# Lunar prospecting rover: ground prototype

## Who needs it and why
Our field robotics laboratory is preparing a mission to look for ice in lunar soil. We need a wheeled rover with a drill and a camera mast, to rehearse driving, drilling and sample analysis on Earth. We need one vehicle. It is a premium research product: function comes before price.

## Driving
- Mass: 350 kg at most, instruments included.
- Any wheel may have to bear 1,180 N.
- 0.2 m/s on the flat. Climb a 15° slope, and hold there without power.
- Travel sideways without turning the body, and turn on the spot.
- Raise and lower the body by 180 mm, with 220 mm clear beneath it when raised.
- Fit a 2.0 x 1.6 m trailer bed with the wheels at any angle, and stand under 2.5 m when lowered.

## Prospecting
- Drill 1 m into frozen soil simulant, with 14.9 N m at the tool.
- Push on the bit: 150 N at most, because the flight vehicle will be light on the Moon.
- Deliver 10 cm³ samples, heat them to 450 °C and pass the gas to the analyser.
- Stereo view from at least 1.5 m above the ground.

## Instruments supplied (mm)
- Gas analyser: 270 x 370 x 290, 24 kg.
- Infrared spectrometer: 200 x 160 x 85, 3.6 kg. Its head, 125 x 110 x 55, looks straight down.
- Neutron spectrometer: 215 x 320 x 78, 1.9 kg, at the front and facing the ground.

## Use and safety
- Four hours between charges.
- Outdoors, in dust and grit.
- Full-size dummies of a 0.8 m² solar panel and a 1.4 m² radiator.
- Stops on the vehicle and by radio; restart only by a deliberate reset.
- A damaged wheel unit can be changed in the field.

**Design reasoning**

## What the ground and the Moon ask

At the 350 kg limit each of four wheels stands on 350 × 9.81 / 4 = 858 N. The rough-ground case is 1,180 N on one wheel. A 15° slope asks 858 × sin 15° = 222 N a wheel.

The Moon sets the drill's problem. With at most 150 N on the bit, frozen soil has to be broken by something other than push.

## Choices that shape the vehicle

| Question | Chosen | Alternative | Why it loses |
|---|---|---|---|
| Wheels | Four, each lifted, steered and driven | Six on passive rockers | 12 steering and wheel drives instead of 8, and passive rockers can't raise the body |
| Turning | Steer every wheel | Skid steering | Can't travel sideways |
| Lift | Parallelogram | Single swing arm | The steering axis would lean 22° at each end of travel |
| Drill string | One auger | Jointed rods | Needs a rod store and a joint-making mechanism |
| Breaking soil | Rotation with a hammer | Rotation alone | Relies on push, which is capped |
| Drill mounting | Two slides in series | One fixed column | Its foot would hang in the ground clearance, or stop short of the ground |

## Four corners that lift

The arm is 270 mm long and swings 22.2° either side of level, so the body moves 2 × 270 × sin 22.2° = 204 mm. An upper link of the same length keeps the steering axis upright.

In a parallelogram the lift torque is at most wheel load times arm length, wherever the wheel stands on the upright:

- Standing at 350 kg: 858 × 0.27 = 232 N m, within the drive's 255 N m rating if the wheels share the weight evenly. A wheel above 255 / 0.27 = 944 N draws on peak torque.
- Rough ground: 1,180 × 0.27 = 319 N m. That is above the continuous rating but below the gear's 484 N m peak. The brake holds 3 × 160 = 480 N m.

A frameless motor and a 160:1 strain-wave gear lie in line with the pivot, inboard of the arm. A crossed-roller bearing carries the arm.

Between gear and arm lies a steel leaf that works on a load pin 185 mm out. It springs the wheel even with power off, and the pin measures the load. At peak the pin sees 484 / 0.185 = 2.6 kN of its 3 kN. The same force pushes sideways on the gear's output shaft, which therefore runs in a bronze ring. The leaf is 12.7 mm thick and tapers from 16 to 8 mm, which keeps its bending stress between about 680 and 750 MPa over its inner two thirds. It therefore has to be hardened and tempered.

## Steering beside the wheel

The steering barrel stands inboard of the tyre, 131 mm from the tread's middle. Above the tyre it would need a taller leg. The price is that wheel thrust twists the steering.

The wheel's 185 N m peak gives 185 / 0.1525 = 1,213 N at the ground, and 1,213 × 0.131 = 159 N m about the steering axis. The size 20 gear allows 120 N m repeatedly and 191 N m momentarily. So the gear allows a wheel 139 N m while its corner steers, and full torque with the steering at rest. The leg's screw sets a lower limit for both, 100 N m.

Steering turns 95° each way from a middle position with the axle at 45° to the body. Straight and sideways travel each lie 45° from there, and turning on the spot about 6°.

One M16 screw holds the steering head to the upright. At 80 kN preload, its 34 mm face with a 17.5 mm hole stays shut to 80 × (34² + 17.5²) / (8 × 34) = 430 N m. Full thrust 293 mm below the face gives 355 N m. At the worst steering angle the 1,180 N wheel load adds 26 N m to that, and 166 N m square to it: √(381² + 166²) = 416 N m, which leaves little margin. A torque wrench's scatter can exceed it: a quarter less preload holds only 0.75 × 430 = 323 N m. So the controller holds the drive to 100 N m, steering or at rest: thrust then gives 192 N m, and the sum √(218² + 166²) = 274 N m.

## Driving inside the hub

The slope asks 222 × 0.1525 = 34 N m a wheel. A small motor through 150:1 planetary gearing gives 69 N m continuously. A spring-applied brake on the rotor holds 0.6 × 150 = 90 N m. The tread's middle lies between two 90 mm bore bearings, so the gearbox doesn't carry the wheel.

## A metre of drill on a low rover

The outer slide lowers the drill's foot 330 mm. With the body fully raised the ground is 307 mm away. The inner slide feeds 1,000 mm, and draws back another 75 mm to bring the sample past a brush.

Steel rope on a 32 mm capstan moves each slide. It needs no metre-long screw beside falling grit. The 3 N m worm motor gives 3 / 0.016 = 188 N and locks itself. A load cell in the rope anchor reads the weight on the bit.

The rotary motor's 5.3 N m through 54:18 teeth becomes 15.9 N m at 120 rpm. A second motor turns a two-lobed cam at 580 rpm, which gives 1,160 blows a minute. Each lobe lifts the hammer 12 mm against its spring. About 4 J should reach the anvil, an estimate still to be tested. The spindle floats 4 mm on a key, so blows bypass the bearings.

The auger's lower 110 mm has close flutes that hold 222 mm² × 110 × 8/12 = 16 cm³. Of these, 75 mm pass the brush as the auger draws back. It sweeps up to 222 × 75 × 8/12 = 11 cm³ into a funnel over a carousel of three 10 cm³ crucibles. A bought heated bell seals one crucible and passes its gas on.

## Body, mast and power

The low tub is a floor, ribbed sides and a 9.53 mm deck. Two 15.88 mm cross beams set the tilting moment of one corner against its opposite. A welded tube frame carries instruments, radiator and panel. The mast is clamped to the drill tower at three heights, and a stay braces both to the frame.

Instruments, cameras, radio and computer draw about 295 W. With two 200 W drill motors and a 100 W heater, four hours take 795 × 4 = 3.2 kWh. One 2.75 kWh bank falls short, so there are two.

Corner looms follow the lower arm and loop to the steering. The drill head's cables hang in a loop from a slotted guide, and the mast loom winds round the tube with slack for panning.

## Making one vehicle

Only the tyre needs dedicated moulding tooling.

| Pieces | Material | Process and what it asks |
|---|---|---|
| Chassis sides | 6061 | Routed from plate: 11 mm web, 8 mm ribs on one face |
| Floor, deck, beams, neutron brackets | 6061 | Laser cut, then drilled and tapped |
| Arms, links, uprights, knuckles | 7075 | Milled, with pockets open to the cutter |
| Actuator housings | 6061 | Turned, with bearing seats in stepped bores |
| Kingpins, output shafts | 42CrMo4 | Turned; journals ground |
| Leaf springs | 42CrMo4 | Laser cut, hardened, tempered |
| Upper frame | 6063 tube | Sawn, welded, drilled afterwards so that holes meet the deck |
| Roof, panel backing | 5052 | Laser cut; roof bent |
| Wheel rims | 6061 | Turned from billet |
| Tyres | Natural rubber | Moulded; segments draw clear of the ribs |
| Drill gears | 42CrMo4 | Hobbed, induction hardened |
| Auger | Stainless 304 and 303 | Tube with brazed wire flight; turned tip |
| Covers | Fabric | Cut and creased |
| Board hoods, brush shroud | PETG, ASA | Printed |

Motors, gear sets, bearings, brakes, sensors, linear guides and batteries are bought.

## Assembly and field repair

The tub comes first, with batteries and oven. The deck follows with boards, drill and mast, then the corners and wheels, the frame with its shelves, the skin, and the mast head.

A corner comes off as a unit by five M6 screws under the deck. The driver reaches two of them through holes in the floor. Corner plates and uprights are handed; the other corner pieces are common.

## Check against the brief

- **Mass:** budgeted at 300 kg, but not shown; the pieces' masses have to be added up, and the rover weighed.
- **1,180 N on a wheel:** met by the lift on peak torque or brake, not continuously. The stress in arms, uprights and deck has still to be worked out.
- **Speed:** met; 94°/s × 0.1525 m gives 0.25 m/s.
- **Slope:** torque and hub brakes met; holding without power missed; grip to be tested. Steering has no brake, so its creep without power also needs a test. The slope's 222 × 0.131 = 29 N m can turn it, so each steering motor needs the hub's spring-applied brake, which would hold 0.6 × 160 = 96 N m but lengthens the barrel toward the ground. Its room is still to be worked out: the brake is 48 mm across, the barrel's cap only 46 mm inside, and the brake's gap must be set before the cap closes. Releasing eight brakes of 7 W takes 8 × 7 / 24 = 2.3 A, so their fuse is 4 A.
- **Sideways travel and turning on the spot:** met; they take 45° and about 6° of the steering's 95°.
- **Body travel and clearance:** met, 204 mm and 250 mm under the infrared head. The steering barrels always stay only 86 mm above the ground, and will stay less once they house brakes.
- **Trailer and height:** met, 1.73 x 1.45 m at the worst wheel angles and 2.19 m lowered.
- **Drilling depth:** 1,000 mm as drawn, with nothing over for tolerances. A bit that started 2 mm above the foot's teeth would give up another 4 mm to the float and reach only 994 mm. The auger's tube is therefore long enough for the bit to hang 4 mm below the teeth: 1,000 + 4 − 4 = 1,000 mm. Before release the tolerances of slide and auger must be summed, and the tube lengthened to cover them. The controller draws the bit back 6 mm before the foot is lowered.
- **Drill torque:** not shown. Gears, bearings and brush may take 15.9 − 14.9 = 1 N m, so the torque at the bit has to be measured; if it falls short, the motor needs a lower gear.
- **Push limit:** to be tested; it depends on the load cell and controller.
- **Samples:** the brush gets its 11 cm³ only from full flutes, and part-filled ones would need a longer draw-back. Volume, delivery, sealing and 450 °C to be tested. After three samples the crucibles are emptied by hand. The controller therefore keeps the bell down on each until its thermocouple reads 45 °C, cool enough to touch; that wait has to be measured.
- **Stereo view:** met, above 1.6 m with the body lowered.
- **Instruments:** met; all have seats, and the infrared head looks straight down. So does the neutron unit: flat on its tray under the sloping nose it would look forward, 43° from straight down, so two plate brackets hang it level below the tray. Its reading of the ground is to be tested.
- **Four hours:** 5.5 kWh against 3.2 kWh estimated. The other 2.3 kWh must cover driving, winches and conversion losses; to be tested.
- **Dust and grit:** seals, hoods and covers are fitted; to be tested.
- **Dummies:** met, 0.93 m² of panel and 1.63 m² of radiator.
- **Stops and reset:** provided by a latching relay; to be tested.
- **Field change:** provided for; to be tried.
- **Price:** not costed.

Two things need care. The carousel may turn only while the drill is stowed and the heated bell is up. The descending drill head passes the oven stand by 108.7 − 27 − 79 = 2.7 mm, so their alignment must be checked before the first full stroke.

## Creeping steering

The model that follows doesn't have the steering brakes. They hold up its release.

design.py (build123d, millimetres) builds the pieces and their assembly, and ends with product, the parts list, where each made piece names the folder of its shop programs. Its other words: bodies: what moves as one, the first standing still; joins: how the copies of a body hold; joints: a tree, each at 0 in the pose drawn; stops: copies that meet at the end of a range; loops: pins that close a linkage; couples: gears, screws, belts and cables; followers: pushed along until they touch; rolls: how it runs on the floor; springs: their two ends; cables: drawn only; order: each copy with the way it comes from, and how far; show: about six seconds of the product at work; along: threaded on before the wire is fixed; digs: goes into the ground; yearly: how many are made in a year; spec: the ratings, loads, sizes and flows of such a product; drives: what moves each axis; tools: tool points with their payload. Part 1 of 6:

FILE: design.py
"""Lunar prospecting rover, ground prototype: four corners that lift, steer and drive, a 1 m drill, and a camera mast."""

from contextlib import contextmanager
from math import atan2, cos, degrees, hypot, pi, radians, sin, sqrt, tan

from build123d import *


# ---------------------------------------------------------------- sizes
# The body's own frame: origin in the middle of the floor's underside, nose toward -x.

FRONT_DROP, REAR_DROP = 0, 16  # degrees by which the arms stand below level
STEER = 45
PAN = 20
SPLAY = 16  # of the arms, from fore and aft

# Suspension parallelogram. Levels run along the pivots, outward, from the face of the arm's cap.
CAP_X, CAP_Y, PIVOT_Z = 300, 454, 205
ARM_L, ARM_SWING = 270, 22.2  # ride height 102 to 305
LINK_OUT, LINK_UP = 24, 86
ARM_OUT, ARM_IN, ARM_MID = -4, -48, -26
ARM_HUB_R, ARM_ROOT_H, ARM_END_R, ARM_RIM = 52, 36, 15, 5
LINK_W, LINK_EYE_R, LINK_END_R, LINK_WAIST = 40, 15, 13, 21
RECESS = 6  # of the side pockets in arm, link and upright
BLADE_T, FORK_GAP, FORK_DEPTH = 24, 26.2, 34
PIN_D, BUSH_D, BUSH_L, BUSH_FLANGE = 12, 14, 10, 1
STUD_D, STUD_FILLET, STUD_PILOT, STUD_FLANGE, STUD_WASHER_D, STUD_WASHER_T = 20, 1.5, 20, 40, 36, 7.94
STUD_BUSH_D, STUD_BUSH_L, STUD_BUSH_FLANGE = 23, 11.5, 1.5
CAP_R, CAP_RECESS_D, CAP_SCALLOPS = 54, 84, 12
CAP_SCREWS = [(58, -25), (63, -9), (63, 9), (58, 25)]
PLATE_OUT, PLATE_IN = -55, -70
PLATE_HEEL, PLATE_TOE = -112, 75
PLATE_SCREWS = [-35, 15, 62]
GUSSET_AT, GUSSET_L, GUSSET_H = -76, 90, 68
GUSSET_SCREWS = [18, 55]

# Suspension actuator: 85 mm frameless motor, size 32 strain-wave set, leaf spring and load pin
ROLLER_BORE, ROLLER_D, ROLLER_OUT, ROLLER_IN = 55, 120, -68, -83
ROLLER_INNER_PCD, ROLLER_OUTER_PCD, LIFT_SCREWS = 65, 105, 8
LAND_D, SEAL_D, CAVITY_D = 75, 90, 56
OUTPUT_D, OUTPUT_PCD, FLEX_PILOT, LEAF_PILOT, LEAF_PCD, FLEX_T = 52, 40, 26, 16, 38, 9
OUTPUT_PLAY, END_PLAY, THRUST_D, THRUST_T = 0.03, 0.1, 62, 3  # of the output shaft in its bronze ring: across, and at each end
O_RING_Z, O_RING_BORE, O_RING_CORD = -48, 49, 1.5
LEAF_IN, LEAF_T, LEAF_L, LEAF_ROOT, LEAF_TIP = -44, 12.7, 185, 16, 8
LEAF_ROOM, LEAF_SLOT, LOAD_PIN_D, LOAD_PIN_SEAT, KEEPER_FLAT = 19, 30, 12, 13, 5
KEEPER_SCREWS = [(214, y) for y in (-9, 9)]
FLEX_Z, SPLINE_OUT, SPLINE_IN, SPLINE_D, SPLINE_PCD = -88, -112, -132, 110, 100
LIFT_STATOR_D, LIFT_STATOR_OUT, LIFT_STATOR_IN = 85, -144, -179
LIFT_CASE_D, LIFT_CASE_IN, LIFT_PLATE_IN, LIFT_COVER_IN = 116, -182, -192, -225
LIFT_NOSE_D, LIFT_PIN_Z, LIFT_LEAD_R, LIFT_SOCKET_R = 14, -110, 32, 30
LIFT_BEARINGS = [-142.5, -189]
BRAKE_PCD, BRAKE_SCREW_Z, LIFT_RATIO = 46, -209, 160

# Upright and steering. Levels are from the top of the steering barrel
STEER_OUT, STEER_SIDE, STEER_DROP = 22, -61, 160
POST_OUT, POST_D, POST_H, POST_DOWELS, STRAP_W = 24, 34, 45, 26, 16
HEAD_D, HEAD_T, HEAD_PCD, HEAD_SUNK, FLANGE_T = 80, 12, 56, 6.5, 8
BARREL_D, COLLAR_Z = 74, -44
KING_D, KING_SEAT, KING_W, KING_LAND, KING_PCD, KING_PILOT, RETAINER_T, BOSS_T = 35, 55, 14, 40, 24, 14, 3.04, 6
KING_BEARINGS, KING_SHIM = [-40, -56], 1
STEER_RANGE, STOP_R, STOP_PIN, STOP_GROOVE, STOP_DEPTH = 95, 33.5, 6, 6.35, 5
STEER_SPLINE_D, STEER_SPLINE_TOP, STEER_SPLINE_END, STEER_PCD, STEER_SCREWS = 70, -83.5, -91, 62, [20, 62, 118, 160]
KNUCKLE_TOP, KNUCKLE_END, BARREL_END = -73, -130, -162
STEER_STATOR_TOP, STEER_STATOR_END, WINDING_GAP = -100, -126, 2
STEER_BEARINGS, STEER_PIN_Z, STEER_RATIO = [-98, -150], -79, 160
SMALL_STATOR_D, SMALL_NOSE_D, SMALL_SHAFT_D, READER_D = 50, 8, 12.5, 34  # steering and hub motors alike

# Hub drive and wheel. Levels run along the axle, outward, from the steering axis
AXLE_Z = -95.5
PAD_Z, PAD_T, PAD_W, PAD_H, PAD_PILOT = 44, 10, 116, 56, 26
PAD_SCREWS = [(x, y) for x in (-50, 50) for y in (-15, 15)]
HUB_FLANGE_D, HUB_Z, HUB_FLANGE_END, HUB_PILOT, HUB_D, HUB_SEAT, HUB_END = 122, 65, 76, 60, 96, 90, 162
HUB_BRAKE_Z, HUB_BRAKE_PCD, HUB_BRAKE_SCREW_Z, HUB_STATOR_Z, HUB_STATOR_END = 57, 42, 73, 72, 98
HUB_BEARINGS, HUB_PIN_Z, HUB_RATIO = [43, 101], 115, 150
PLANET_D, PLANET_PCD, SQUARE = 70, 80, 22
WHEEL_BEARING_D, WHEEL_BEARING_W, WHEEL_BEARINGS = 115, 13, [90, 149]
SHELL_D, SHELL_Z, SHELL_END, SHELL_PCD = 132, 78, 175, 123.5
WHEEL_PILOT, WHEEL_SEAT, WHEEL_PCD, STUD_L = 104, 187, 78, 30
RIM_D, RIM_WALL, RIM_LIP_D, RIM_Z, RIM_END, DISH_Z = 256, 4, 266, 60, 210, 193
WHEEL_D, TYRE_W, TYRE_MID, CROWN_R = 305, 150, 131, 240
RIBS, RIB_H, RIB_SWEEP = 24, 4, 21
SEAMS, SEAM_FROM, SEAM_TO, SEAM_W, SEAM_DEPTH = 6, 54, 100, 3.175, 0.4  # on the wheel's disc

# Stock
PLATE_T, FLOOR_T, SHEET_T, SKIN_T = 9.53, 4.76, 3.04, 2.28
WALL_TOP = 122
DECK_TOP = WALL_TOP + PLATE_T
SLIP, BOND = 0.04, 0.06  # play of a pilot and of a bonded seat, taken off the inner piece or added to the bore
TIGHT = 0.006  # interference of a ball bearing's ring that is pressed: k5 shafts, M7 bores
SET_IN = 0.02  # play of an H7 bore whose bearing ring is set in with retaining compound
WAVE_H = 1.5  # working height of the wave spring behind each motor's floating bearing
UNDER = 0.03  # the hole that holds a hardened dowel takes an undersize reamer
CUP_TIGHT, CONE_TIGHT = 0.05, 0.02  # of a tapered bearing's cup in aluminium, and of its cone on ground steel

# Chassis
SIDE_Y, SIDE_WEB, RIB_OUT, RIB_W = 365, 11, 8, 7
SIDE_FRONT, SIDE_REAR, RIB_FOOT, RIB_HEAD = -345, 370, 130, 322
NOSE_X, NOSE_Y, NOSE_TOP = -552, 250, 170
TAIL_X, TAIL_R, TAIL_TOP = 435, 50, 75
DECK_Y, DECK_INNER, DECK_BAR = 378, 255, 120
BULKHEAD_X, BULKHEAD_SCREWS, BULKHEAD_FEET = 32, [50, 83], [-240, -80, 80, 240]
BEAM_X, BEAM_T, BEAM_SCREWS, BEAM_FEET = 282, 15.88, [268, 305, 342], [-300, -20, 300]  # under the corners
SADDLE_AT = (-90, 22)
LAP_FRONT, LAP_REAR, LAP_SCREWS = -332, 356, [28, 50, 72, 94]
FLOOR_SCREWS, DECK_SCREWS = [-300, -90, 110, 320], [s * x for x in (60, 180, 285, 310, 335) for s in (-1, 1)]
EDGE_Y = SIDE_Y - SIDE_WEB / 2
PANEL_SCREWS = [(170, 62), (290, 62)]

# Upper frame, roof and panel. The roof's frame has its origin at the panel's shoulder, x up the slope, z up the panel
SLOPE, SHOULDER = 15, (497, 914)
TUBE, TUBE_WALL = 25.4, 3.18
HALF_W, RIDGE_W, RIDGE_H = 654, 315, 93
EAVE_L, ROOF_L, PANEL_L = 1040, 1405, 662
POST_AT, FRAME_Y, FOOT_T, FOOT_PITCH = 170, 300, 6.35, 52
NOSE_RAIL_Z, TAIL_BEAM_X, TAIL_BEAM_Z, TAIL_BEAM_H = 440, 492, 170, 63.5
ROOF_SCREWS = [-1300, -1000, -780, -520, -180]
BACKING_SCREWS = [-600, -330, -60]
CELL_W, CELL_H, CELL_GAP, CELL_COLUMNS, CELL_ROWS, CELL_TOP = 155, 66, 3, 8, 9, -4
WINDOW = (109, 216, 30, 92)
STOP_AT = (-200, 560)  # the stop button, on the roof's right wing

# Fabric cover: corners of its facets on the left side, (x, z) on the leaning side or (x, y, z)
CLOTH_T, COVER_LEAN = 1, 0.2
SKIRT, WAIST, ARCH = 200, (250, 285), (296, 338)
CHEEK, NOSE_TIP, NOSE_KNEE, CHIN = (-515, 400), (-828, -325, 612), (-600, -320, 398), (-560, -262, 172)
TAIL_KNEE, TAIL_END = (507, -318, 238), (636, -318, 262)
POUCH_AT, POUCH_W, POUCH_H, POUCH_D = (345, 592), 200, 208, 42

# Drill: about the auger's axis, with the columns toward +y
DRILL_AT, MAST_AT = (-395, -150), (-370, 50)
DEPLOY, FEED, FEED_BACK = 330, 1000, 75  # the head draws back to pull the sample flutes past the brush
AUGER_D, BIT_D, ROD_D, ROD_WALL, FLIGHT_LEAD, TIP_LEAD = 25.4, 26.5, 19.05, 1.6, 28, 12
BIT_Z, TIP_Z, ROD_Z, ROD_END = -2, 10, 120, 1160  # the bit hangs 4 mm below the foot's teeth, which makes up for the float
COLUMN_W, GUIDE_H, BLOCK_L, BLOCK_PITCH, RAIL_PITCH = 38.1, 16, 58.8, 25, 40
HEAD_BACK = 48
FEED_FRONT = HEAD_BACK + PLATE_T + GUIDE_H
TOWER_FRONT = FEED_FRONT + TUBE + GUIDE_H
FEED_Y, TOWER_Y = FEED_FRONT + TUBE / 2, TOWER_FRONT + TUBE / 2
FEED_FOOT, FEED_TOP, TOWER_TOP = 45, 1490, 1185
FEED_BLOCKS, DEPLOY_BLOCKS = [1155, 1245], [720, 900]
ROPE_X, ROPE_D, DRUM_D = -33, 1.6, 32
FEED_DRUM, FEED_PULLEY, FEED_ANCHOR, DEPLOY_DRUM, DEPLOY_PULLEY, DEPLOY_ANCHOR = 150, 1468, 1278, 1005, 560, 960
GUIDE_FOOT, GUIDE_TOP, GUIDE_W, GUIDE_T, GUIDE_POSTS, SPACER_L = 520, 1180, 38, 1.52, [580, 1130], 73
CHUCK_Z, CHUCK_TOP, CASE_Z, LID_Z, SLEEVE_Z, UPPER_Z, UPPER_LID_Z, HEAD_TOP, CAP_TOP = 1135, 1180, 1185, 1233, 1243, 1277, 1310, 1340, 1425
TURN_MODULE, TURN_TEETH, BLOW_MODULE, BLOW_TEETH, BLOW_ANGLE, BACKLASH = 1.5, (18, 54), 1, (76, 44), 205, 0.1
CHUCK_D, SPINDLE_D, QUILL_TOP, ANVIL_Z, FLOAT, BUFFER_T = 50, 16, 1264, 1272, 4, 2
CAM_Z, CAM_RISE, CAM_GAP, HAMMER_TOP, SPRING_L, SPRING_SET = 1300, 14, 2, 1351, 62, 23
CAM_PITCH_R, CAM_SLOPE, CAM_NOSE, CAM_RELEASE = 9, 40, 7.5, 75  # the rollers' path, unrolled at this radius: its ramp, its nose, and the slope at which it ends
SLEEVE_PCD, MOTOR_PCD, SPRING_PCD = 54, 30, 54
BRUSH_X, BRUSH_Z, BRACKET_TOP, FOOT_TOP, FUNNEL_END, FUNNEL_TOP = 33.7, 104, 65, 128, 41, 76
CAROUSEL_R, CAROUSEL_Z, STAND_R, CRUCIBLE_H = 75, 12, 105, 21
REACTOR_ANGLE, REACTOR_Z, REACTOR_TOP, REACTOR_STROKE = 240, 80, 146, 23

# Mast and head
MAST_D, MAST_TOP, COLLAR_AT, MAST_CLAMPS, MAST_PCD = 38.1, 1550, 1493, [637, 955, 1040], 56
STAY_SCREWS, STAY_BASE = [(-22, -36), (2, -34)], 120
SERVO_D, SERVO_L, SERVO_BACK_PCD, SERVO_PCD = 52, 40, 45, 24
PAN_Z = MAST_TOP + 6
YOKE_Z, YOKE_TOP, YOKE_W, YOKE_L, YOKE_WALL, TILT_Z = PAN_Z + SERVO_L, 1730, 96, 50, 8, 1668
BAR_X, BAR_Z, STEREO_BASE = 78, -52, 190
DISH_AT, DISH_AIM, DISH_D, DISH_DEEP, SPOTTER_AT = (-62, 38), 202, 140, 52, (4, 100)
RADIO_X, RADIO_Z, WHIP_TOP = 14, 1792, 2090

# Equipment: boards with their hoods and plugs, and shelves
BOARD_L, BOARD_W, BOARD_T, BOARD_INSET, SPREADER_H, BRIDGE_PITCH, BRIDGE_H, GAP_PAD_T = 150, 120, 1.6, 5, 10, 44, 3.5, 0.6
HOOD_LEFT, HOOD_RIGHT, HOOD_H, HOOD_T = -48, 44, 28, 1.6
LEFT_PLUGS, RIGHT_PLUGS = -54, 52  # the plugs stand in two rows beside the hood, at these x
DRIVER_PLUGS = {**{name: (LEFT_PLUGS, y) for name, y in (("bus in", 57.5), ("bus out", 41), ("encoder 1", 24.5), ("encoder 2", 8), ("encoder 3", -8.5), ("angle", -25), ("limit switches", -41.5), ("load cell", -57))},
                **{name: (RIGHT_PLUGS, y) for name, y in (("motor 1", BRIDGE_PITCH), ("44 V", 22), ("motor 2", 0), ("hub brake", -17), ("lift brake", -27), ("motor 3", -BRIDGE_PITCH), ("probe", -60))}}
POWER_PLUGS = {**{name: (LEFT_PLUGS, y) for name, y in (("battery", 57), ("contactor", 39), ("stop button", 22), ("radio stop", 12), ("reset", 2), ("coil", -8), ("24 V", -19), ("servos", -32), ("brakes", -45), ("reactor", -58))},
               "converter": (RIGHT_PLUGS, 56), **{f"driver {k + 1}": (RIGHT_PLUGS, 28 - 17 * k) for k in range(6)}}
HUNG_LUG, SHELF_L, SHELVES = 26, 300, {"front": 0, "rear": 345}

# Standard parts
PITCH = {2: 0.4, 3: 0.5, 4: 0.7, 5: 0.8, 6: 1, 8: 1.25, 10: 1.5, 12: 1.75, 16: 2}
CLEARANCE = {3: 3.4, 4: 4.5, 5: 5.5, 6: 6.6, 8: 9, 10: 11, 12: 13, 16: 17.5}
CAP_HEAD = {3: (5.5, 2.5), 4: (7, 3), 5: (8.5, 4), 6: (10, 5), 8: (13, 6), 10: (16, 8), 12: (18, 10), 16: (24, 14)}  # ISO 4762: head, key
LARGE_WASHER = {6: (6.4, 18, 1.6), 10: (10.5, 30, 2.5)}  # ISO 7093: bore, outside, thickness
RIVET_NUT = {4: (6, 10), 6: (9, 15)}  # hole, length as set
BALL_BEARING = {6800: (10, 19, 5), 6805: (25, 37, 7), 6902: (15, 28, 7)}
SOCKET_D, SOCKET_FACE, PLUG_H, PLUG_L = 15, 19, 21, 30  # push-pull connector of size 2: thread, spot face, and its elbow plug

AL, AL_HARD, AL_SHEET, AL_TUBE = "aluminium 6061-T6", "aluminium 7075-T6", "aluminium 5052-H32", "aluminium 6063-T6"
STAINLESS, ALLOY, BRONZE = "stainless steel 303", "alloy steel 42CrMo4", "phosphor bronze"
GOLD, YELLOW, DARK = "#b98413 anodised aluminium", "#b9ad3c anodised aluminium", "#33353d anodised aluminium"
WHITE, BLACK = "white paint", "black plastic"
UP, DOWN, PLUS_X, MINUS_X, PLUS_Y, MINUS_Y = (0, 0, 1), (0, 0, -1), (1, 0, 0), (-1, 0, 0), (0, 1, 0), (0, -1, 0)

# ---------------------------------------------------------------- sketches and features

PIECES, MAKERS = {}, {}
HOLES = []  # the drilled holes of the piece that is being built


def made(name, material, finish, **more):
    def register(make):
        PIECES[name], MAKERS[name] = {"folder": make.__name__[5:], "material": material, "finish": finish, **more}, make
        return make
    return register


def bought(name, sold_as, grams=None, finish="steel", **more):
    def register(make):
        PIECES[name], MAKERS[name] = {"bought": sold_as, **({"grams": grams, "finish": finish} if grams else {}), **more}, make
        return make
    return register


def threads(size, points, way, depth, male=False, pitch=None):
    return [{"male": male, "d": size, "pitch": pitch or PITCH[size], "from": list(p), "to": list(Vector(p) + Vector(way) * depth)} for p in points]


def polar(r, angle):
    return r * cos(radians(angle)), r * sin(radians(angle))


def circle_of(pcd, count, z, start=0):
    return [(*polar(pcd / 2, start + 360 * k / count), z) for k in range(count)]


def level(points, z):
    return [(x, y, z) for x, y in points]


def grid(xs, ys):
    return [(x, y) for x in xs for y in ys]


def sides(points):
    return [(x, s * y, *z) for x, y, *z in points for s in (-1, 1)]


def moved(points, at):
    return [(x + at[0], y + at[1], *rest) for x, y, *rest in points]


def outline(points, z=0, plane=Plane.XY):
    """A closed outline through corners (x, y), or (x, y, radius) where the corner is rounded."""
    ends, edges = [], []
    for before, corner, after in zip(points[-1:] + points[:-1], points, points[1:] + points[:1]):
        p = Vector(*corner[:2], z)
        a, b = ((Vector(*q[:2], z) - p).normalized() for q in (before, after))
        if len(corner) > 2 and corner[2]:
            half = radians(a.get_angle(b)) / 2
            back = corner[2] / tan(half)
            ends.append((p + a * back, p + b * back))
            edges.append(Edge.make_three_point_arc(p + a * back, p + (a + b).normalized() * corner[2] * (1 / sin(half) - 1), p + b * back))
        else:
            ends.append((p, p))
    edges += [Edge.make_line(a[1], b[0]) for a, b in zip(ends, ends[1:] + ends[:1]) if (a[1] - b[0]).length > 1e-6]
    return plane.location * Face(Wire(edges))


def belt(circles, z=0, plane=Plane.XY):
    """The outline of a belt laid anticlockwise round circles (x, y, radius); it passes inside one of negative radius."""
    runs = []
    for (x0, y0, r0), (x1, y1, r1) in zip(circles, circles[1:] + circles[:1]):
        out = degrees(atan2(y1 - y0, x1 - x0) - atan2(sqrt((x1 - x0) ** 2 + (y1 - y0) ** 2 - (r0 - r1) ** 2), r0 - r1))
        runs.append((Vector(x0, y0, z) + polar(r0, out), Vector(x1, y1, z) + polar(r1, out), out))
    edges = [Edge.make_line(a, b) for a, b, _ in runs]
    for (x, y, r), come, go in zip(circles, runs[-1:] + runs[:-1], runs):
        if r:
            turn = (go[2] - come[2]) % 360 - (360 if r < 0 else 0)
            edges.append(Edge.make_three_point_arc(come[1], Vector(x, y, z) + polar(r, come[2] + turn / 2), go[0]))
    return plane.location * Face(Wire(edges))


def rectangle(x0, x1, y0, y1, z=0, r=0, plane=Plane.XY):
    return outline([(x0, y0, r), (x1, y0, r), (x1, y1, r), (x0, y1, r)], z, plane)


def disc(d, z=0, at=(0, 0), plane=Plane.XY):
    return plane.location * Pos(*at, z) * Face(Wire.make_circle(d / 2))


def mirrored(half):
    """A whole outline from the corners on one side of y = 0."""
    return half + [(x, -y, *r) for x, y, *r in reversed(half)]


def section(start, outside, bore=(), edge=0.5):
    """The half section of a round piece along Z. From start, outside and bore run in steps (diameter, to), or
    (diameter, to, diameter there) for a cone. Square outer corners get a lead-in chamfer."""
    def side(steps):
        z, points = start, []
        for d, to, *cone in steps:
            points += [(d / 2, z), ((cone[0] if cone else d) / 2, to)]
            z = to
        return points
    loop = side(outside) + (side(bore) or side([(0, outside[-1][1])]))[::-1]
    loop = [Vector(p) for p, q in zip(loop, loop[1:] + loop[:1]) if p != q]
    sense, corners = (1 if outside[-1][1] > start else -1), []
    for a, p, b in zip(loop[-1:] + loop[:-1], loop, loop[1:] + loop[:1]):
        turn = (p - a).normalized().cross((b - p).normalized()).Z * sense
        size = min(edge, (p - a).length / 3, (b - p).length / 3)
        if turn > 0.99 and p.X > 0 and size > 0.1:
            corners += [p + (q - p).normalized() * round(size, 1) for q in (a, b)]
        elif abs(turn) > 1e-6:
            corners.append(p)
    return outline([(p.X, p.Y) for p in corners], plane=Plane.XZ)


def lift(sketch, height, way=UP, mode=Mode.ADD):
    extrude(sketch, height, dir=way, mode=mode)


def pocket(sketch, depth, way=DOWN):
    extrude(sketch, depth, dir=way, mode=Mode.SUBTRACT)


def slit(sketch, depth, way=DOWN):
    """A slot, keyway or pocket that is cut once the piece has its shape."""
    pocket(sketch, depth, way)


def drill(points, way, d, depth, blind=False, **kind):
    """Holes from points along way; a blind one ends in the drill's point."""
    core = round(d - kind["pitch"], 1) if kind.get("tap") and blind else d
    floor = depth + (round(3 * kind["pitch"], 1) if core < d else 0)
    steps = [(d, depth)] + [(core, floor)] * (core < d) + [(core, floor + 0.3 * core, 0)] * blind
    if "counterbore" in kind:
        steps.insert(0, kind["counterbore"])
    tool = Solid.revolve(section(0, steps, edge=0), 360, Axis.Z)
    add([Plane(p, z_dir=way).location * tool for p in points], mode=Mode.SUBTRACT)
    HOLES.extend({"at": Vector(p), "along": Vector(way).normalized(), "d": d, "depth": depth, "floor": floor, "blind": blind, **kind} for p in points)


def clear(points, way, size, depth, sunk=0):
    """Clearance holes for screws, counterbored where the head is sunk."""
    drill(points, way, CLEARANCE[size], depth, **({"counterbore": (CAP_HEAD[size][0] + (0.5 if size < 4 else 1), sunk)} if sunk else {}))


def tap(points, way, size, depth, blind=True, pitch=None):
    drill(points, way, size, depth, blind, tap=True, pitch=pitch or PITCH[size])


def ream(points, way, d, depth, blind=False):
    drill(points, way, d, depth, blind, ream=True)


def socket_seat(d, z, sunk, depth, blind):
    """A spot face and a socket's thread, in the -x side of a round piece."""
    drill([(-d / 2, 0, z)], PLUS_X, SOCKET_D, depth, blind, tap=True, pitch=1, counterbore=(SOCKET_FACE, sunk))


def cross_hole(z, across, d):
    ream([(-across / 2, 0, z)], (1, 0, 0), d, across)


def other_hand(make):
    """The mirror image of a piece about its own XZ plane."""
    first, shape = len(HOLES), make()
    for hole in HOLES[first:]:
        hole.update({key: Vector(hole[key].X, -hole[key].Y, hole[key].Z) for key in ("at", "along")})
    with BuildPart() as p:
        add(shape)
        mirror(about=Plane.XZ, mode=Mode.REPLACE)
    return p.part


def round_part(start, outside, bore=(), edge=0.3):
    with BuildPart() as p:
        revolve(section(start, outside, bore, edge), Axis.Z)
    return p.part


def ring(bore, d, start, end):
    return round_part(start, [(d, end)], [(bore, end)])


def hexagon(across, z):
    return outline([polar(across / sqrt(3), 60 * k) for k in range(6)], z)


# ---------------------------------------------------------------- standard parts


def socket_screw(size, length):
    head, key = CAP_HEAD[size]
    with BuildPart() as p:
        revolve(section(-length, [(size - 0.8, 0.4 - length, size), (size, 0), (head, 0.9 * size), (head, size, head - 0.2 * size)], edge=0), Axis.Z)
        pocket(hexagon(key, size), 0.55 * size)
    return p.part


def button_screw(size, length):
    head, high = (1.9 if size < 6 else 1.75) * size, 0.55 * size
    with BuildPart() as p:
        revolve(section(-length, [(size, 0), (head, 0.15 * high), (head, 0.4 * high, 0.9 * head), (0.9 * head, high, 0.4 * head)], edge=0), Axis.Z)
        pocket(hexagon(0.6 * size, high), 0.6 * high)
    return p.part


def standard(name, sold_as, make):
    if name not in PIECES:
        bought(name, sold_as)(make)
    return name


def screw(size, length, button=False):
    if button:
        return standard(f"Button screw M{size}x{length}", f"ISO7380 M{size}x{length}", lambda: button_screw(size, length))
    return standard(f"Screw M{size}x{length}", f"ISO4762 M{size}x{length}", lambda: socket_screw(size, length))


def set_screw(size, length):
    def make():
        with BuildPart() as p:
            revolve(section(-length, [(size - 0.7, 0.4 - length, size), (size, 0)], edge=0), Axis.Z)
            pocket(hexagon(size / 2, 0), 0.39 * length)
        return p.part
    return standard(f"Set screw M{size}x{length}", f"ISO4026 M{size}x{length}", make)


def dowel(d, length):
    return standard(f"Dowel {d}x{length}", f"ISO2338 {d}x{length}", lambda: round_part(0, [(d, length)]))


def hard_dowel(d, length):
    name = f"Hardened dowel {d}x{length}"
    bought(name, f"hardened dowel pin ISO 8734, {d}x{length}", round(0.0062 * d * d * length, 1))(lambda: round_part(0, [(d, length)]))
    return name


def spring_pin(d, length):
    name = f"Spring pin {d}x{length}"
    bought(name, f"coiled spring pin ISO 8750, {d}x{length}", round(0.004 * d * d * length, 1))(lambda: ring(0.6 * d, d, 0, length))
    return name


def large_washer(size):
    bore, d, thick = LARGE_WASHER[size]
    name = f"Large washer M{size}"
    bought(name, f"large washer ISO 7093, {bore}x{d}x{thick}", round(0.0055 * d * d * thick), "blackened steel")(lambda: ring(bore, d, 0, thick))
    return name


def rivet_nut(size):
    """Flush with z = 0; the bulge that it throws up behind the wall is left out"""
    hole, length = RIVET_NUT[size]
    name = f"Rivet nut M{size}"
    bought(name, f"flush blind rivet nut M{size} for walls to 3.5 mm", size - 3, "zinc steel", threads=threads(size, [(0, 0, -size)], DOWN, length - size))(lambda: ring(size, hole, -length, 0))
    return name


def bearing(name, sold_as, bore, d, width, grams=None):
    """Inner and outer ring, standing on z = 0."""
    split = round(bore + 0.32 * (d - bore), 1)
    bought(f"{name} inner", sold_as, grams and round(0.4 * grams))(lambda: ring(bore, split, 0, width))
    bought(f"{name} outer", sold_as, grams and round(0.6 * grams))(lambda: ring(split + 0.1, d, 0, width))


def lip_seal(name, shaft, seat, width, grams):
    bought(name, f"PTFE lip seal {shaft}x{seat}x{width}", grams, "black rubber", material="rubber FKM")(
        lambda: round_part(0, [(seat, width)], [(shaft, 1.5), (seat - 5, width)]))


def frameless_motor(name, sold_as, d, start, end, gap_d, shaft, grams):
    """A wound stator, and its ring of magnets on a hub."""
    turn = 5 if end > start else -5  # end windings
    bought(f"{name} stator", sold_as, round(0.8 * grams), "copper")(lambda: round_part(start, [(d - BOND, end - turn), (d - 4, end)], [(gap_d + 0.8, end)]))
    bought(f"{name} rotor", sold_as, round(0.2 * grams))(lambda: ring(shaft + BOND, gap_d, start + turn / 2, end - turn))


def wave_spring(number, free, newtons):
    """One open turn that clings in the bore, and preloads a floating bearing by its outer ring."""
    _, d, _ = BALL_BEARING[number]
    bought(f"Wave spring {number}", f"bearing preload wave spring, gap type, for a {d} mm bore, free {free} mm, {newtons} N at {WAVE_H} mm", round(d / 20, 1))(lambda: ring(round(0.77 * d), d, 0, WAVE_H))


for number, sizes in BALL_BEARING.items():
    bearing(f"Bearing {number}", f"BEARING {number}", *sizes)
wave_spring(6800, 3, 55)
wave_spring(6902, 3.3, 100)


SOCKET_THREAD = threads(SOCKET_D, [(0, 0, 0)], DOWN, 7, True, 1)


@bought("Socket", "sealed push-pull socket M15x1 with its elbow plug, keyed, 16 poles of 6 A, 60 V", 62, "blackened steel", threads=SOCKET_THREAD)
def make_socket():
    """Each phase takes two poles."""
    with BuildPart() as p:
        revolve(section(-7, [(SOCKET_D, 0), (18, 2), (15, PLUG_H + 7)], [(10, -4), (0, PLUG_H + 7)]), Axis.Z)
        lift(disc(12, 0, (0, PLUG_H), Plane.YZ), PLUG_L, PLUS_X)
    return p.part


@bought("Charge socket", "sealed push-pull socket M15x1 with its cap, keyed, 2 poles of 25 A, 60 V", 30, "blackened steel", threads=SOCKET_THREAD)
def make_charge_socket():
    return round_part(-7, [(SOCKET_D, 0), (18, 2), (16, 14)], [(10, -4), (0, 14)])


ENCODER = "magnetic encoder, 1024 lines and the rotor's angle by PWM, 3.3 V"


@bought("Encoder disc", ENCODER, 6, "blackened steel")
def make_encoder_disc():
    return ring(SMALL_SHAFT_D + BOND, 26, 0, 3)


@bought("Encoder reader", ENCODER, 6, "green plastic")
def make_encoder_reader():
    return ring(20, READER_D - BOND, -5, -1)


# ---------------------------------------------------------------- suspension
# x runs along the arm, z outward along the pivots.

PLATE_FOOT = DECK_TOP - PIVOT_Z
LEAF_OUT = LEAF_IN + LEAF_T
HEAD_SEAT = ARM_OUT - 8  # of the arm's screws, under the cap


def arm_screws(z):
    """Seven of the roller bearing's eight: the leaf spring passes where the first would be."""
    return circle_of(ROLLER_INNER_PCD, LIFT_SCREWS, z)[1:]


def spline_screws(z):
    return circle_of(SPLINE_PCD, LIFT_SCREWS, z, 180 / LIFT_SCREWS)


def corner_plate():
    thick = PLATE_OUT - PLATE_IN
    with BuildPart() as p:
        lift(belt([(PLATE_HEEL, PLATE_FOOT, 0), (PLATE_TOE, PLATE_FOOT, 0), (PLATE_TOE - 30, 15, 30), (LINK_OUT, LINK_UP, STUD_FLANGE / 2 + 1), (-22, 62, 30)], PLATE_IN), thick)
        pocket(disc(SEAL_D, PLATE_OUT), thick)
        pocket(disc(ROLLER_D, ROLLER_OUT), ROLLER_OUT - PLATE_IN)
        clear(circle_of(ROLLER_OUTER_PCD, LIFT_SCREWS, PLATE_OUT), DOWN, 5, thick)
        ream([(LINK_OUT, LINK_UP, PLATE_OUT)], DOWN, STUD_PILOT, thick)
        clear([(GUSSET_AT, PLATE_FOOT + y, PLATE_OUT) for y in GUSSET_SCREWS], DOWN, 6, thick)
        tap([(x, PLATE_FOOT, PLATE_OUT - thick / 2) for x in PLATE_SCREWS], (0, 1, 0), 6, 13)
    return p.part


@made("Corner plate A", AL, GOLD)
def make_corner_plate_a():
    return corner_plate()


@made("Corner plate B", AL, GOLD)
def make_corner_plate_b():
    return other_hand(corner_plate)


@made("Gusset", AL, GOLD)
def make_gusset():
    with BuildPart() as p:
        lift(outline([(0, 0), (GUSSET_L, 0), (GUSSET_L, 20, 5), (20, GUSSET_H, 5), (0, GUSSET_H)]), PLATE_T)
        tap([(0, y, PLATE_T / 2) for y in GUSSET_SCREWS], (1, 0, 0), 6, 13)
        tap([(x + 15, 0, PLATE_T / 2) for x in GUSSET_SCREWS], (0, 1, 0), 6, 13)
    return p.part


FORK_BOX = (ARM_L - FORK_DEPTH, -19, ARM_MID - FORK_GAP / 2), (ARM_L + 30, 19, ARM_MID + FORK_GAP / 2)


def fork():
    """The slot in the outer end of arm and link."""
    (x0, y0, z0), (x1, y1, z1) = FORK_BOX
    pocket(rectangle(x0, x1, z0, z1, -y1, 7, Plane.XZ), y1 - y0, MINUS_Y)


@made("Lower arm", AL_HARD, GOLD)
def make_lower_arm():
    wide, blend = ARM_OUT - ARM_IN, 20
    root = sqrt((ARM_HUB_R + blend + 0.5) ** 2 - (ARM_ROOT_H + blend) ** 2)
    taper = lambda x: ARM_ROOT_H + (ARM_END_R - ARM_ROOT_H) * (x - root) / (ARM_L - root) - ARM_RIM
    with BuildPart() as p:
        lift(belt([(0, 0, ARM_HUB_R), (root, -ARM_ROOT_H - blend, -blend), (ARM_L, 0, ARM_END_R), (root, ARM_ROOT_H + blend, -blend)], ARM_IN), wide)
        pocket(disc(CAP_RECESS_D, ARM_OUT), ARM_OUT - HEAD_SEAT)
        pocket(outline(mirrored([(78, -taper(78), 16), (230, -taper(230), 10)]), ARM_OUT), RECESS)
        # Room for the leaf spring, open toward the chassis
        pocket(disc(CAVITY_D, ARM_IN), 29, UP)
        pocket(outline(mirrored([(10, -LEAF_SLOT / 2), (60, -LEAF_SLOT / 2, 10), (85, -taper(85), 10), (206, -taper(206), 8)]), ARM_IN), LEAF_ROOM, UP)
        fork()
        clear(arm_screws(HEAD_SEAT), DOWN, 5, HEAD_SEAT - ARM_IN)
        tap(level(CAP_SCREWS, ARM_OUT), DOWN, 4, 10)
        ream([(LEAF_L, 0, ARM_IN + LEAF_ROOM)], UP, LOAD_PIN_D, LOAD_PIN_SEAT, blind=True)
        tap(level(KEEPER_SCREWS, ARM_IN), UP, 4, 9)
        ream([(ARM_L, 0, ARM_OUT)], DOWN, PIN_D, wide)
    return p.part


@made("Arm cap", AL, "#c9a227 anodised aluminium")
def make_arm_cap():
    with BuildPart() as p:
        lift(belt([(0, 0, CAP_R), (51, -43.5, -12), (60, -25, 6), (50, 0, 22), (60, 25, 6), (51, 43.5, -12)], ARM_OUT), -ARM_OUT)
        for k in range(CAP_SCALLOPS):
            pocket(disc(13, 0, polar(CAP_R + 4, 56 + k * 248 / (CAP_SCALLOPS - 1))), -ARM_OUT)
        lift(disc(CAP_RECESS_D - 0.1, ARM_OUT), 2, DOWN)
        clear(level(CAP_SCREWS, 0), DOWN, 4, -ARM_OUT)
    return p.part


@made("Upper link", AL_HARD, GOLD)
def make_upper_link():
    out, bow = ARM_MID + LINK_W / 2, 700
    with BuildPart() as p:
        lift(outline(mirrored([(-LINK_EYE_R, 0.8 - LINK_EYE_R, 13), (ARM_L / 2, -LINK_WAIST - 2, bow), (ARM_L + LINK_END_R, 0.8 - LINK_END_R, 11)]), out), LINK_W, DOWN)
        window = mirrored([(20, -9, 7), (ARM_L / 2, ARM_RIM - LINK_WAIST - 2, bow), (ARM_L - 42, -10, 7)])
        pocket(outline(window, out), RECESS)
        pocket(outline(window, out - LINK_W), 20, UP)
        fork()
        ream([(0, 0, out)], DOWN, STUD_BUSH_D, LINK_W)
        ream([(ARM_L, 0, out)], DOWN, PIN_D, LINK_W)
    return p.part


POST_X, POST_TOP = STEER_OUT + POST_OUT, POST_H - STEER_DROP
# The upright seen along the arm, (y, z): the blade between the forks cranks inward to the post
CRANK = [(110, ARM_MID + BLADE_T / 2), (-26, ARM_MID + BLADE_T / 2, 20), (POST_TOP + 8, STEER_SIDE + POST_D / 2, 20), (POST_TOP, STEER_SIDE + POST_D / 2),
         (POST_TOP, STEER_SIDE - POST_D / 2), (POST_TOP + 24, STEER_SIDE - POST_D / 2, 20), (-25, ARM_MID - BLADE_T / 2, 20), (110, ARM_MID - BLADE_T / 2)]


def crank(hand=1):
    return outline([(hand * y, *rest) for y, *rest in CRANK], -30, Plane.YZ)


def leg_pocket(hand=1):
    """The floor of the pocket that runs down the outside of the crank."""
    return belt([(x, hand * y, 7) for x, y in ((24, -39), (42, -64), (48, -39))[::hand]], ARM_MID - 8)


def upright():
    foot, face = POST_D / 2, ARM_MID + BLADE_T / 2
    with BuildPart() as p:
        lift(belt([(0, 0, 17), (POST_X - foot - 30, POST_TOP + 12, -30), (POST_X - foot, POST_TOP, 0), (POST_X + foot, POST_TOP, 0), (POST_X + foot - 60, -30, 60), (LINK_OUT + 2, LINK_UP, 16)], 0), 90, DOWN)
        lift(crank(), 100, (1, 0, 0), Mode.INTERSECT)
        for z, way in ((face, DOWN), (face - BLADE_T, UP)):
            pocket(belt([(9, 27, 8), (32, -2, 8), (44, -2, 8), (28, 61, 8)], z), RECESS, way)
        slit(leg_pocket(), BLADE_T, UP)
        ream([(0, 0, face), (LINK_OUT, LINK_UP, face)], DOWN, BUSH_D, BLADE_T)
        tap([(POST_X, POST_TOP, STEER_SIDE)], (0, 1, 0), 16, 28)
        ream([(POST_X + s * POST_DOWELS / 2, POST_TOP, STEER_SIDE) for s in (-1, 1)], (0, 1, 0), 5 - UNDER, 9, blind=True)
    return p.part


@made("Upright A", AL_HARD, GOLD)
def make_upright_a():
    return upright()


@made("Upright B", AL_HARD, GOLD)
def make_upright_b():
    return other_hand(upright)


def pivot_pin(span):
    groove = ARM_MID - span / 2 - 0.1  # for a DIN 6799 9 clip
    with BuildPart() as p:
        revolve(section(groove - 3.5, [(PIN_D - 0.02, groove - 1.3), (9, groove), (PIN_D - 0.02, ARM_MID + span / 2), (18, ARM_MID + span / 2 + 3)], edge=0.3), Axis.Z)
    return p.part


@made("Arm pin", ALLOY, "nickel")
def make_arm_pin():
    return pivot_pin(ARM_OUT - ARM_IN)


@made("Link pin", ALLOY, "nickel")
def make_link_pin():
    return pivot_pin(LINK_W)


STUD_END = ARM_MID + LINK_W / 2 + STUD_BUSH_FLANGE + 0.1


@made("Link stud", ALLOY, "blackened steel")
def make_link_stud():
    """Carries the link's 8 kN at 450 MPa in its fillet. An M12 screw of class 12.9 draws its flange onto the corner plate with 60 kN, which keeps it shut to 375 N m; the link asks 232."""
    foot, shoulder, pin = PLATE_IN + 0.5, 2 * ARM_MID - STUD_END, STUD_D - 0.02
    with BuildPart() as p:
        revolve(section(foot, [(STUD_PILOT - SLIP, PLATE_OUT), (STUD_FLANGE, shoulder), (pin, STUD_END)], edge=0.3), Axis.Z)
        fillet(p.edges().filter_by(GeomType.CIRCLE).filter_by_position(Axis.Z, shoulder - 0.1, shoulder + 0.1).sort_by(SortBy.RADIUS)[0], STUD_FILLET)
        tap([(0, 0, foot)], UP, 12, 20)
        tap([(0, 0, STUD_END)], DOWN, 10, 16)
    return p.part


@made("Stud washer", ALLOY, "blackened steel")
def make_stud_washer():
    """Thick enough to bridge the stud's hole."""
    with BuildPart() as p:
        lift(disc(STUD_WASHER_D, PLATE_IN), STUD_WASHER_T, DOWN)
        clear([(0, 0, PLATE_IN)], DOWN, 12, STUD_WASHER_T)
    return p.part


def e_clip(groove, d, thick, mouth):
    with BuildPart() as p:
        revolve(section(0, [(d, thick)], [(groove, thick)], 0), Axis.Z)
        pocket(rectangle(0, d, -mouth / 2, mouth / 2), thick, UP)
    return p.part


@bought("Pin clip", "DIN6799 9")
def make_pin_clip():
    return e_clip(9, 18.5, 1.1, 7.6)


@bought("Pivot bush", "flanged plain bush 12x14x10, PTFE lined bronze", 5, "bronze")
def make_pivot_bush():
    return round_part(BUSH_FLANGE - BUSH_L, [(BUSH_D, 0), (20, BUSH_FLANGE)], [(PIN_D + 0.04, BUSH_FLANGE)])


@bought("Stud bush", "flanged plain bush 20x23x11.5, PTFE lined bronze", 12, "bronze")
def make_stud_bush():
    """Its rolled mouth clears the stud's fillet."""
    bore, mouth = STUD_D + 0.04, 1.2
    return round_part(STUD_BUSH_FLANGE - STUD_BUSH_L, [(STUD_BUSH_D, 0), (30, STUD_BUSH_FLANGE)], [(bore, STUD_BUSH_FLANGE - mouth), (bore, STUD_BUSH_FLANGE, bore + 2 * mouth)])


# Suspension actuator

ROLLER = "crossed roller bearing RU85, 55x120x15"


@bought("Roller bearing inner", ROLLER, 380, threads=threads(5, circle_of(ROLLER_INNER_PCD, LIFT_SCREWS, ROLLER_OUT), DOWN, ROLLER_OUT - ROLLER_IN))
def make_roller_bearing_inner():
    with BuildPart() as p:
        revolve(section(ROLLER_IN, [(84, ROLLER_OUT)], [(ROLLER_BORE, ROLLER_OUT)]), Axis.Z)
        tap(circle_of(ROLLER_INNER_PCD, LIFT_SCREWS, ROLLER_OUT), DOWN, 5, ROLLER_OUT - ROLLER_IN, blind=False)
    return p.part


@bought("Roller bearing outer", ROLLER, 620)
def make_roller_bearing_outer():
    with BuildPart() as p:
        revolve(section(ROLLER_IN, [(ROLLER_D, ROLLER_OUT)], [(84.1, ROLLER_OUT)]), Axis.Z)
        clear(circle_of(ROLLER_OUTER_PCD, LIFT_SCREWS, ROLLER_OUT), DOWN, 5, ROLLER_OUT - ROLLER_IN)
    return p.part


lip_seal("Arm seal", LAND_D, SEAL_D, 8, 22)


@made("Output ring", BRONZE, "bronze")
def make_output_ring():
    """Spaces the arm from the roller bearing, and is the greased bearing of the gear's output: its bore carries the shaft over 41 mm, and its ends take the gear's thrust."""
    inner, outer = FLEX_Z + THRUST_T + END_PLAY, LEAF_IN - END_PLAY
    with BuildPart() as p:
        revolve(section(inner, [(ROLLER_BORE - SLIP, ROLLER_OUT), (LAND_D, ARM_IN), (CAVITY_D - SLIP, outer)], [(OUTPUT_D, outer)], 0.2), Axis.Z)
        clear(arm_screws(ARM_IN), DOWN, 5, ARM_IN - ROLLER_OUT)
    return p.part


OUTPUT_JOURNAL = OUTPUT_D - OUTPUT_PLAY


def leaf_screws(z):
    return circle_of(LEAF_PCD, LIFT_SCREWS, z, 180 / LIFT_SCREWS)


@made("Output shaft", ALLOY, "blackened steel")
def make_output_shaft():
    """Its flange bears on one end of the output ring, and the leaf spring's hub on the other."""
    groove = OUTPUT_D - 1.6 * O_RING_CORD
    with BuildPart() as p:
        revolve(section(FLEX_Z - 3, [(FLEX_PILOT - SLIP, FLEX_Z), (THRUST_D, FLEX_Z + THRUST_T), (OUTPUT_JOURNAL, O_RING_Z - 1), (groove, O_RING_Z + 1), (OUTPUT_JOURNAL, LEAF_IN),
                (LEAF_PILOT - SLIP, LEAF_IN + 4)], edge=0.3), Axis.Z)
        tap(circle_of(OUTPUT_PCD, LIFT_SCREWS, FLEX_Z), UP, 8, 13)
        tap(leaf_screws(LEAF_IN), DOWN, 8, 14.5)
    return p.part


@bought("O-ring", f"ORING {O_RING_BORE}x{O_RING_CORD}")
def make_o_ring():
    with BuildPart() as p:
        Torus((O_RING_BORE + O_RING_CORD) / 2, O_RING_CORD / 2)
    return p.part


@made("Series spring", ALLOY, "blackened steel")
def make_series_spring():
    """A tapered leaf from the gear's output to the load pin: it springs the wheel with the power off."""
    hub, eye = CAVITY_D / 2 - 0.5, 10
    with BuildPart() as p:
        lift(belt([(0, 0, hub), (32, -LEAF_ROOT / 2 - 8, -8), (LEAF_L - 18, -LEAF_TIP / 2 - 12, -12), (LEAF_L, 0, eye),
                   (LEAF_L - 18, LEAF_TIP / 2 + 12, -12), (32, LEAF_ROOT / 2 + 8, -8)], LEAF_IN), LEAF_T)
        drill([(0, 0, LEAF_OUT)], DOWN, LEAF_PILOT + 0.3, LEAF_T)
        drill([(LEAF_L, 0, LEAF_OUT)], DOWN, LOAD_PIN_D + 0.3, LEAF_T)
        clear(leaf_screws(LEAF_OUT), DOWN, 8, LEAF_T)
    return p.part


LOAD_PIN_END = ARM_IN - SHEET_T - 2.5


@bought("Load pin", "single-axis load pin 12 mm with keeper slot, 3 kN", 45, "stainless steel")
def make_load_pin():
    """It measures along its slot."""
    with BuildPart() as p:
        revolve(section(LOAD_PIN_END, [(18, LEAF_IN - 0.5), (LOAD_PIN_D - 0.02, ARM_IN + LEAF_ROOM + LOAD_PIN_SEAT - 1)], edge=0.3), Axis.Z)
        pocket(rectangle(KEEPER_FLAT, 10, -10, 10, ARM_IN + 0.05), SHEET_T + 0.1)
    return p.part


@made("Pin keeper", "stainless steel 304", "stainless steel")
def make_pin_keeper():
    """Pushed home in the load pin's slot, it holds the pin in and square to the arm."""
    with BuildPart() as p:
        lift(rectangle(LEAF_L + KEEPER_FLAT, KEEPER_SCREWS[0][0] + 6, -15, 15, ARM_IN, 3), SHEET_T, DOWN)
        clear(level(KEEPER_SCREWS, ARM_IN), DOWN, 4, SHEET_T)
    return p.part


@made("Gear housing", AL, GOLD)
def make_gear_housing():
    with BuildPart() as p:
        revolve(section(SPLINE_OUT - 3, [(ROLLER_D + 6, ROLLER_IN + 3)], [(SPLINE_D + SLIP, SPLINE_OUT), (88, ROLLER_IN), (ROLLER_D, ROLLER_IN + 3)]), Axis.Z)
        tap(circle_of(ROLLER_OUTER_PCD, LIFT_SCREWS, ROLLER_IN), DOWN, 5, 13.5)
        tap(spline_screws(SPLINE_OUT), UP, 5, 18.5)
        drill([(-ROLLER_D / 2 - 3, 0, SPLINE_OUT + 6)], (1, 0, 0), 4, 20)  # lead of the angle sensor, potted
    return p.part


LIFT_GEAR = "strain wave gear set CSG-32-160, 281 N m average, 484 N m peak"


@bought("Lift flexspline", LIFT_GEAR, 170)
def make_lift_flexspline():
    with BuildPart() as p:
        revolve(section(SPLINE_IN + 0.5, [(81, FLEX_Z - 2), (OUTPUT_D, FLEX_Z)], [(79.6, FLEX_Z - 3), (FLEX_PILOT, FLEX_Z)], 0), Axis.Z)
        revolve(section(FLEX_Z - FLEX_T, [(OUTPUT_D, FLEX_Z - 3)], [(FLEX_PILOT, FLEX_Z - 3)], 0), Axis.Z)
        clear(circle_of(OUTPUT_PCD, LIFT_SCREWS, FLEX_Z), DOWN, 8, FLEX_T)
    return p.part


@bought("Lift circular spline", LIFT_GEAR, 480)
def make_lift_circular_spline():
    with BuildPart() as p:
        revolve(section(SPLINE_IN, [(SPLINE_D, SPLINE_OUT)], [(81.2, SPLINE_OUT)]), Axis.Z)
        clear(circle_of(SPLINE_PCD, 2 * LIFT_SCREWS, SPLINE_OUT), DOWN, 5, SPLINE_OUT - SPLINE_IN)
    return p.part


@bought("Lift wave generator", LIFT_GEAR, 240)
def make_lift_wave_generator():
    with BuildPart() as p:
        revolve(section(SPLINE_IN + 2, [(79.4, SPLINE_OUT - 5), (26, LIFT_PIN_Z + 5)], [(LIFT_NOSE_D, LIFT_PIN_Z + 5)]), Axis.Z)
        cross_hole(LIFT_PIN_Z, 26, 4)
    return p.part


@bought("Angle ring", "absolute magnetic ring encoder, 17 bit, 5 V", 14, "blackened steel")
def make_angle_ring():
    return ring(ROLLER_BORE + 16, 80, ROLLER_IN - 2, ROLLER_IN)


@bought("Angle reader", "absolute magnetic ring encoder, 17 bit, 5 V", 10, "green plastic")
def make_angle_reader():
    return ring(70, 88 - BOND, ROLLER_IN - 5.5, ROLLER_IN - 2.5)


frameless_motor("Lift", "frameless brushless motor 85x23, 48 V, 2.3 N m at 4 A, 4.4 N m at 8 A", LIFT_STATOR_D, LIFT_STATOR_OUT, LIFT_STATOR_IN, 52, 30, 550)


@made("Lift motor housing", AL, GOLD)
def make_lift_motor_housing():
    _, seat, wide = BALL_BEARING[6902]
    with BuildPart() as p:
        revolve(section(LIFT_CASE_IN, [(LIFT_CASE_D, SPLINE_IN + 3)], [(LIFT_STATOR_D, LIFT_STATOR_OUT), (LIFT_STATOR_D - 4, LIFT_BEARINGS[0]),
                (seat, LIFT_BEARINGS[0] + wide + WAVE_H), (seat - 4, SPLINE_IN), (SPLINE_D + SLIP, SPLINE_IN + 3)]), Axis.Z)
        clear(spline_screws(LIFT_CASE_IN), UP, 5, SPLINE_IN - LIFT_CASE_IN)
    return p.part


# The slot for a brake disc's set screw: floor, from, to, width, and the side that it lies on. Each disc is set to its 0.2 mm gap with a feeler
LIFT_BRAKE_WAY = (LIFT_NOSE_D / 2 - 1.5, BRAKE_SCREW_Z - 1, BRAKE_SCREW_Z + 1, 3.175, 0)
HUB_BRAKE_WAY = (SMALL_SHAFT_D / 2 - 1.5, HUB_BRAKE_SCREW_Z - 1, HUB_BRAKE_SCREW_Z + 1, 3.175, 0)
CIRCLIP_GROOVE = (14.3, 1.1)  # DIN 471, 15

@made("Lift rotor shaft", STAINLESS, "stainless steel")
def make_lift_rotor_shaft():
    """The rear bearing locates it both ways, next to the brake; the front one floats on a wave spring."""
    journal, _, wide = BALL_BEARING[6902]
    (front, rear), (groove, groove_w) = LIFT_BEARINGS, CIRCLIP_GROOVE
    with BuildPart() as p:
        revolve(section(LIFT_COVER_IN + 10, [(SMALL_SHAFT_D, LIFT_PLATE_IN - 20), (LIFT_NOSE_D - 0.02, LIFT_PLATE_IN), (journal + TIGHT, rear - groove_w), (groove, rear), (journal + TIGHT, rear + wide),
                (19, LIFT_STATOR_IN + 4), (30, LIFT_STATOR_OUT - 2.5), (34, LIFT_STATOR_OUT - 0.5), (19, front), (journal + TIGHT, SPLINE_IN + 2), (LIFT_NOSE_D - 0.02, LIFT_PIN_Z + 5)], edge=0.3), Axis.Z)
        cross_hole(LIFT_PIN_Z, LIFT_NOSE_D, 4)
        keyway(*LIFT_BRAKE_WAY)
    return p.part


@bought("Circlip", "external circlip DIN 471 15x1", 0.7, "blackened steel", flexible=True)
def make_circlip():
    return e_clip(CIRCLIP_GROOVE[0], 19, 1, 2)


@made("Lift end plate", AL, GOLD)
def make_lift_end_plate():
    _, seat, _ = BALL_BEARING[6902]
    thick = LIFT_CASE_IN - LIFT_PLATE_IN
    with BuildPart() as p:
        revolve(section(LIFT_PLATE_IN, [(LIFT_CASE_D, LIFT_CASE_IN), (LIFT_STATOR_D - SLIP, LIFT_CASE_IN + 2)], [(seat - 4, LIFT_BEARINGS[1]), (seat + SET_IN, LIFT_CASE_IN + 2)]), Axis.Z)
        clear(spline_screws(LIFT_PLATE_IN), UP, 5, thick)
        tap(circle_of(BRAKE_PCD, 3, LIFT_PLATE_IN), UP, 3, 7.5)
        drill([(-LIFT_LEAD_R, 0, LIFT_PLATE_IN)], UP, 7, thick + 2)  # motor leads
    return p.part


BRAKE = "bistable brake 56 mm, 24 V, 3 N m"


@bought("Brake magnet", BRAKE, 190, "blackened steel")
def make_brake_magnet():
    with BuildPart() as p:
        revolve(section(LIFT_PLATE_IN - 14, [(38, LIFT_PLATE_IN - 4), (54, LIFT_PLATE_IN)], [(17, LIFT_PLATE_IN)]), Axis.Z)
        clear(circle_of(BRAKE_PCD, 3, LIFT_PLATE_IN), DOWN, 3, 4)
    return p.part


@bought("Brake disc", BRAKE, 45, threads=threads(3, [(19, 0, BRAKE_SCREW_Z)], MINUS_X, 12))
def make_brake_disc():
    with BuildPart() as p:
        revolve(section(LIFT_PLATE_IN - 20, [(38, LIFT_PLATE_IN - 14.2)], [(LIFT_NOSE_D, LIFT_PLATE_IN - 14.2)], 0.3), Axis.Z)
        drill([(19, 0, BRAKE_SCREW_Z)], MINUS_X, 3, 13)
    return p.part


@made("Lift cover", AL, GOLD)
def make_lift_cover():
    with BuildPart() as p:
        revolve(section(LIFT_COVER_IN, [(86, LIFT_PLATE_IN - 3), (LIFT_CASE_D, LIFT_PLATE_IN)], [(0, LIFT_COVER_IN + 5), (READER_D, LIFT_COVER_IN + 7), (80, LIFT_PLATE_IN)]), Axis.Z)
        clear(spline_screws(LIFT_PLATE_IN), DOWN, 5, 3)
        tap([(-LIFT_SOCKET_R, 0, LIFT_COVER_IN)], UP, SOCKET_D, 7, blind=False, pitch=1)
    return p.part


# ---------------------------------------------------------------- steering
# z runs up the steering axis. The barrel turns with the wheel, round a kingpin that is fast to the upright.

FLANGE_Z, KING_END = -HEAD_T - FLANGE_T, KING_BEARINGS[1] - KING_SHIM
HOUSING_TOP, BOSS_TOP = FLANGE_Z - 0.5, KING_END - RETAINER_T
KING_JOURNAL, CUP_SEAT = KING_D + CONE_TIGHT, KING_SEAT - CUP_TIGHT
KNUCKLE_TURN = 90 - STEER - SPLAY  # from the arm to the axle, in the middle of the steering's range
GROOVE_END = STEER_RANGE - degrees((STOP_GROOVE - STOP_PIN) / 2 / STOP_R)
SMALL_MOTOR = "frameless brushless motor 50x14, 48 V, 0.54 N m at 4 A, 1.45 N m at 11 A"
bearing("King bearing", "tapered roller bearing 32907, 35x55x14", KING_D, KING_SEAT, KING_W, 120)
lip_seal("Steering seal", KING_LAND, KING_SEAT, 5, 8)
frameless_motor("Steering", SMALL_MOTOR, SMALL_STATOR_D, STEER_STATOR_TOP, STEER_STATOR_END, 30, SMALL_SHAFT_D, 135)


def head_screws(z):
    """Five of six: the post stands where the first would be."""
    return circle_of(HEAD_PCD, 6, z)[1:]


def boss_screws(z):
    """Six of eight: dowels take the other two places."""
    return [p for k, p in enumerate(circle_of(KING_PCD, 8, z)) if k % 4]


def barrel_screws(z):
    return sides([(*polar(STEER_PCD / 2, angle), z) for angle in STEER_SCREWS])


def post_dowels(z):
    return moved(circle_of(POST_DOWELS, 2, z), (POST_OUT, 0))


@made("Steering head", AL_HARD, GOLD)
def make_steering_head():
    """Drawn onto the upright with 80 kN, the post's face stays shut to 430 N m."""
    with BuildPart() as p:
        lift(belt([(0, 0, HEAD_D / 2), (POST_OUT, 0, POST_D / 2 + 1)]), HEAD_T, DOWN)
        lift(disc(POST_D, 0, (POST_OUT, 0)), POST_H)
        clear([(POST_OUT, 0, -HEAD_T)], UP, 16, HEAD_T + POST_H, sunk=17)
        clear(head_screws(0), DOWN, 6, HEAD_T, sunk=HEAD_SUNK)
        ream(circle_of(HEAD_PCD, 2, -HEAD_T, 90), UP, 5 - UNDER, 9, blind=True)
        ream(post_dowels(POST_H), DOWN, 5, 9, blind=True)
    return p.part


@bought("Loom strap", "hook-and-loop strap 16 mm", 3, "black fabric", material="fabric")
def make_loom_strap():
    """Ties the two looms to the post."""
    loop = lambda out: belt([(POST_OUT, 0, POST_D / 2 + out), (3.5, 3.2, 3.1 + out), (3.5, -3.2, 3.1 + out)], POST_H - 1)
    with BuildPart() as p:
        lift(loop(1.5), STRAP_W, DOWN)
        pocket(loop(0), STRAP_W)
    return p.part
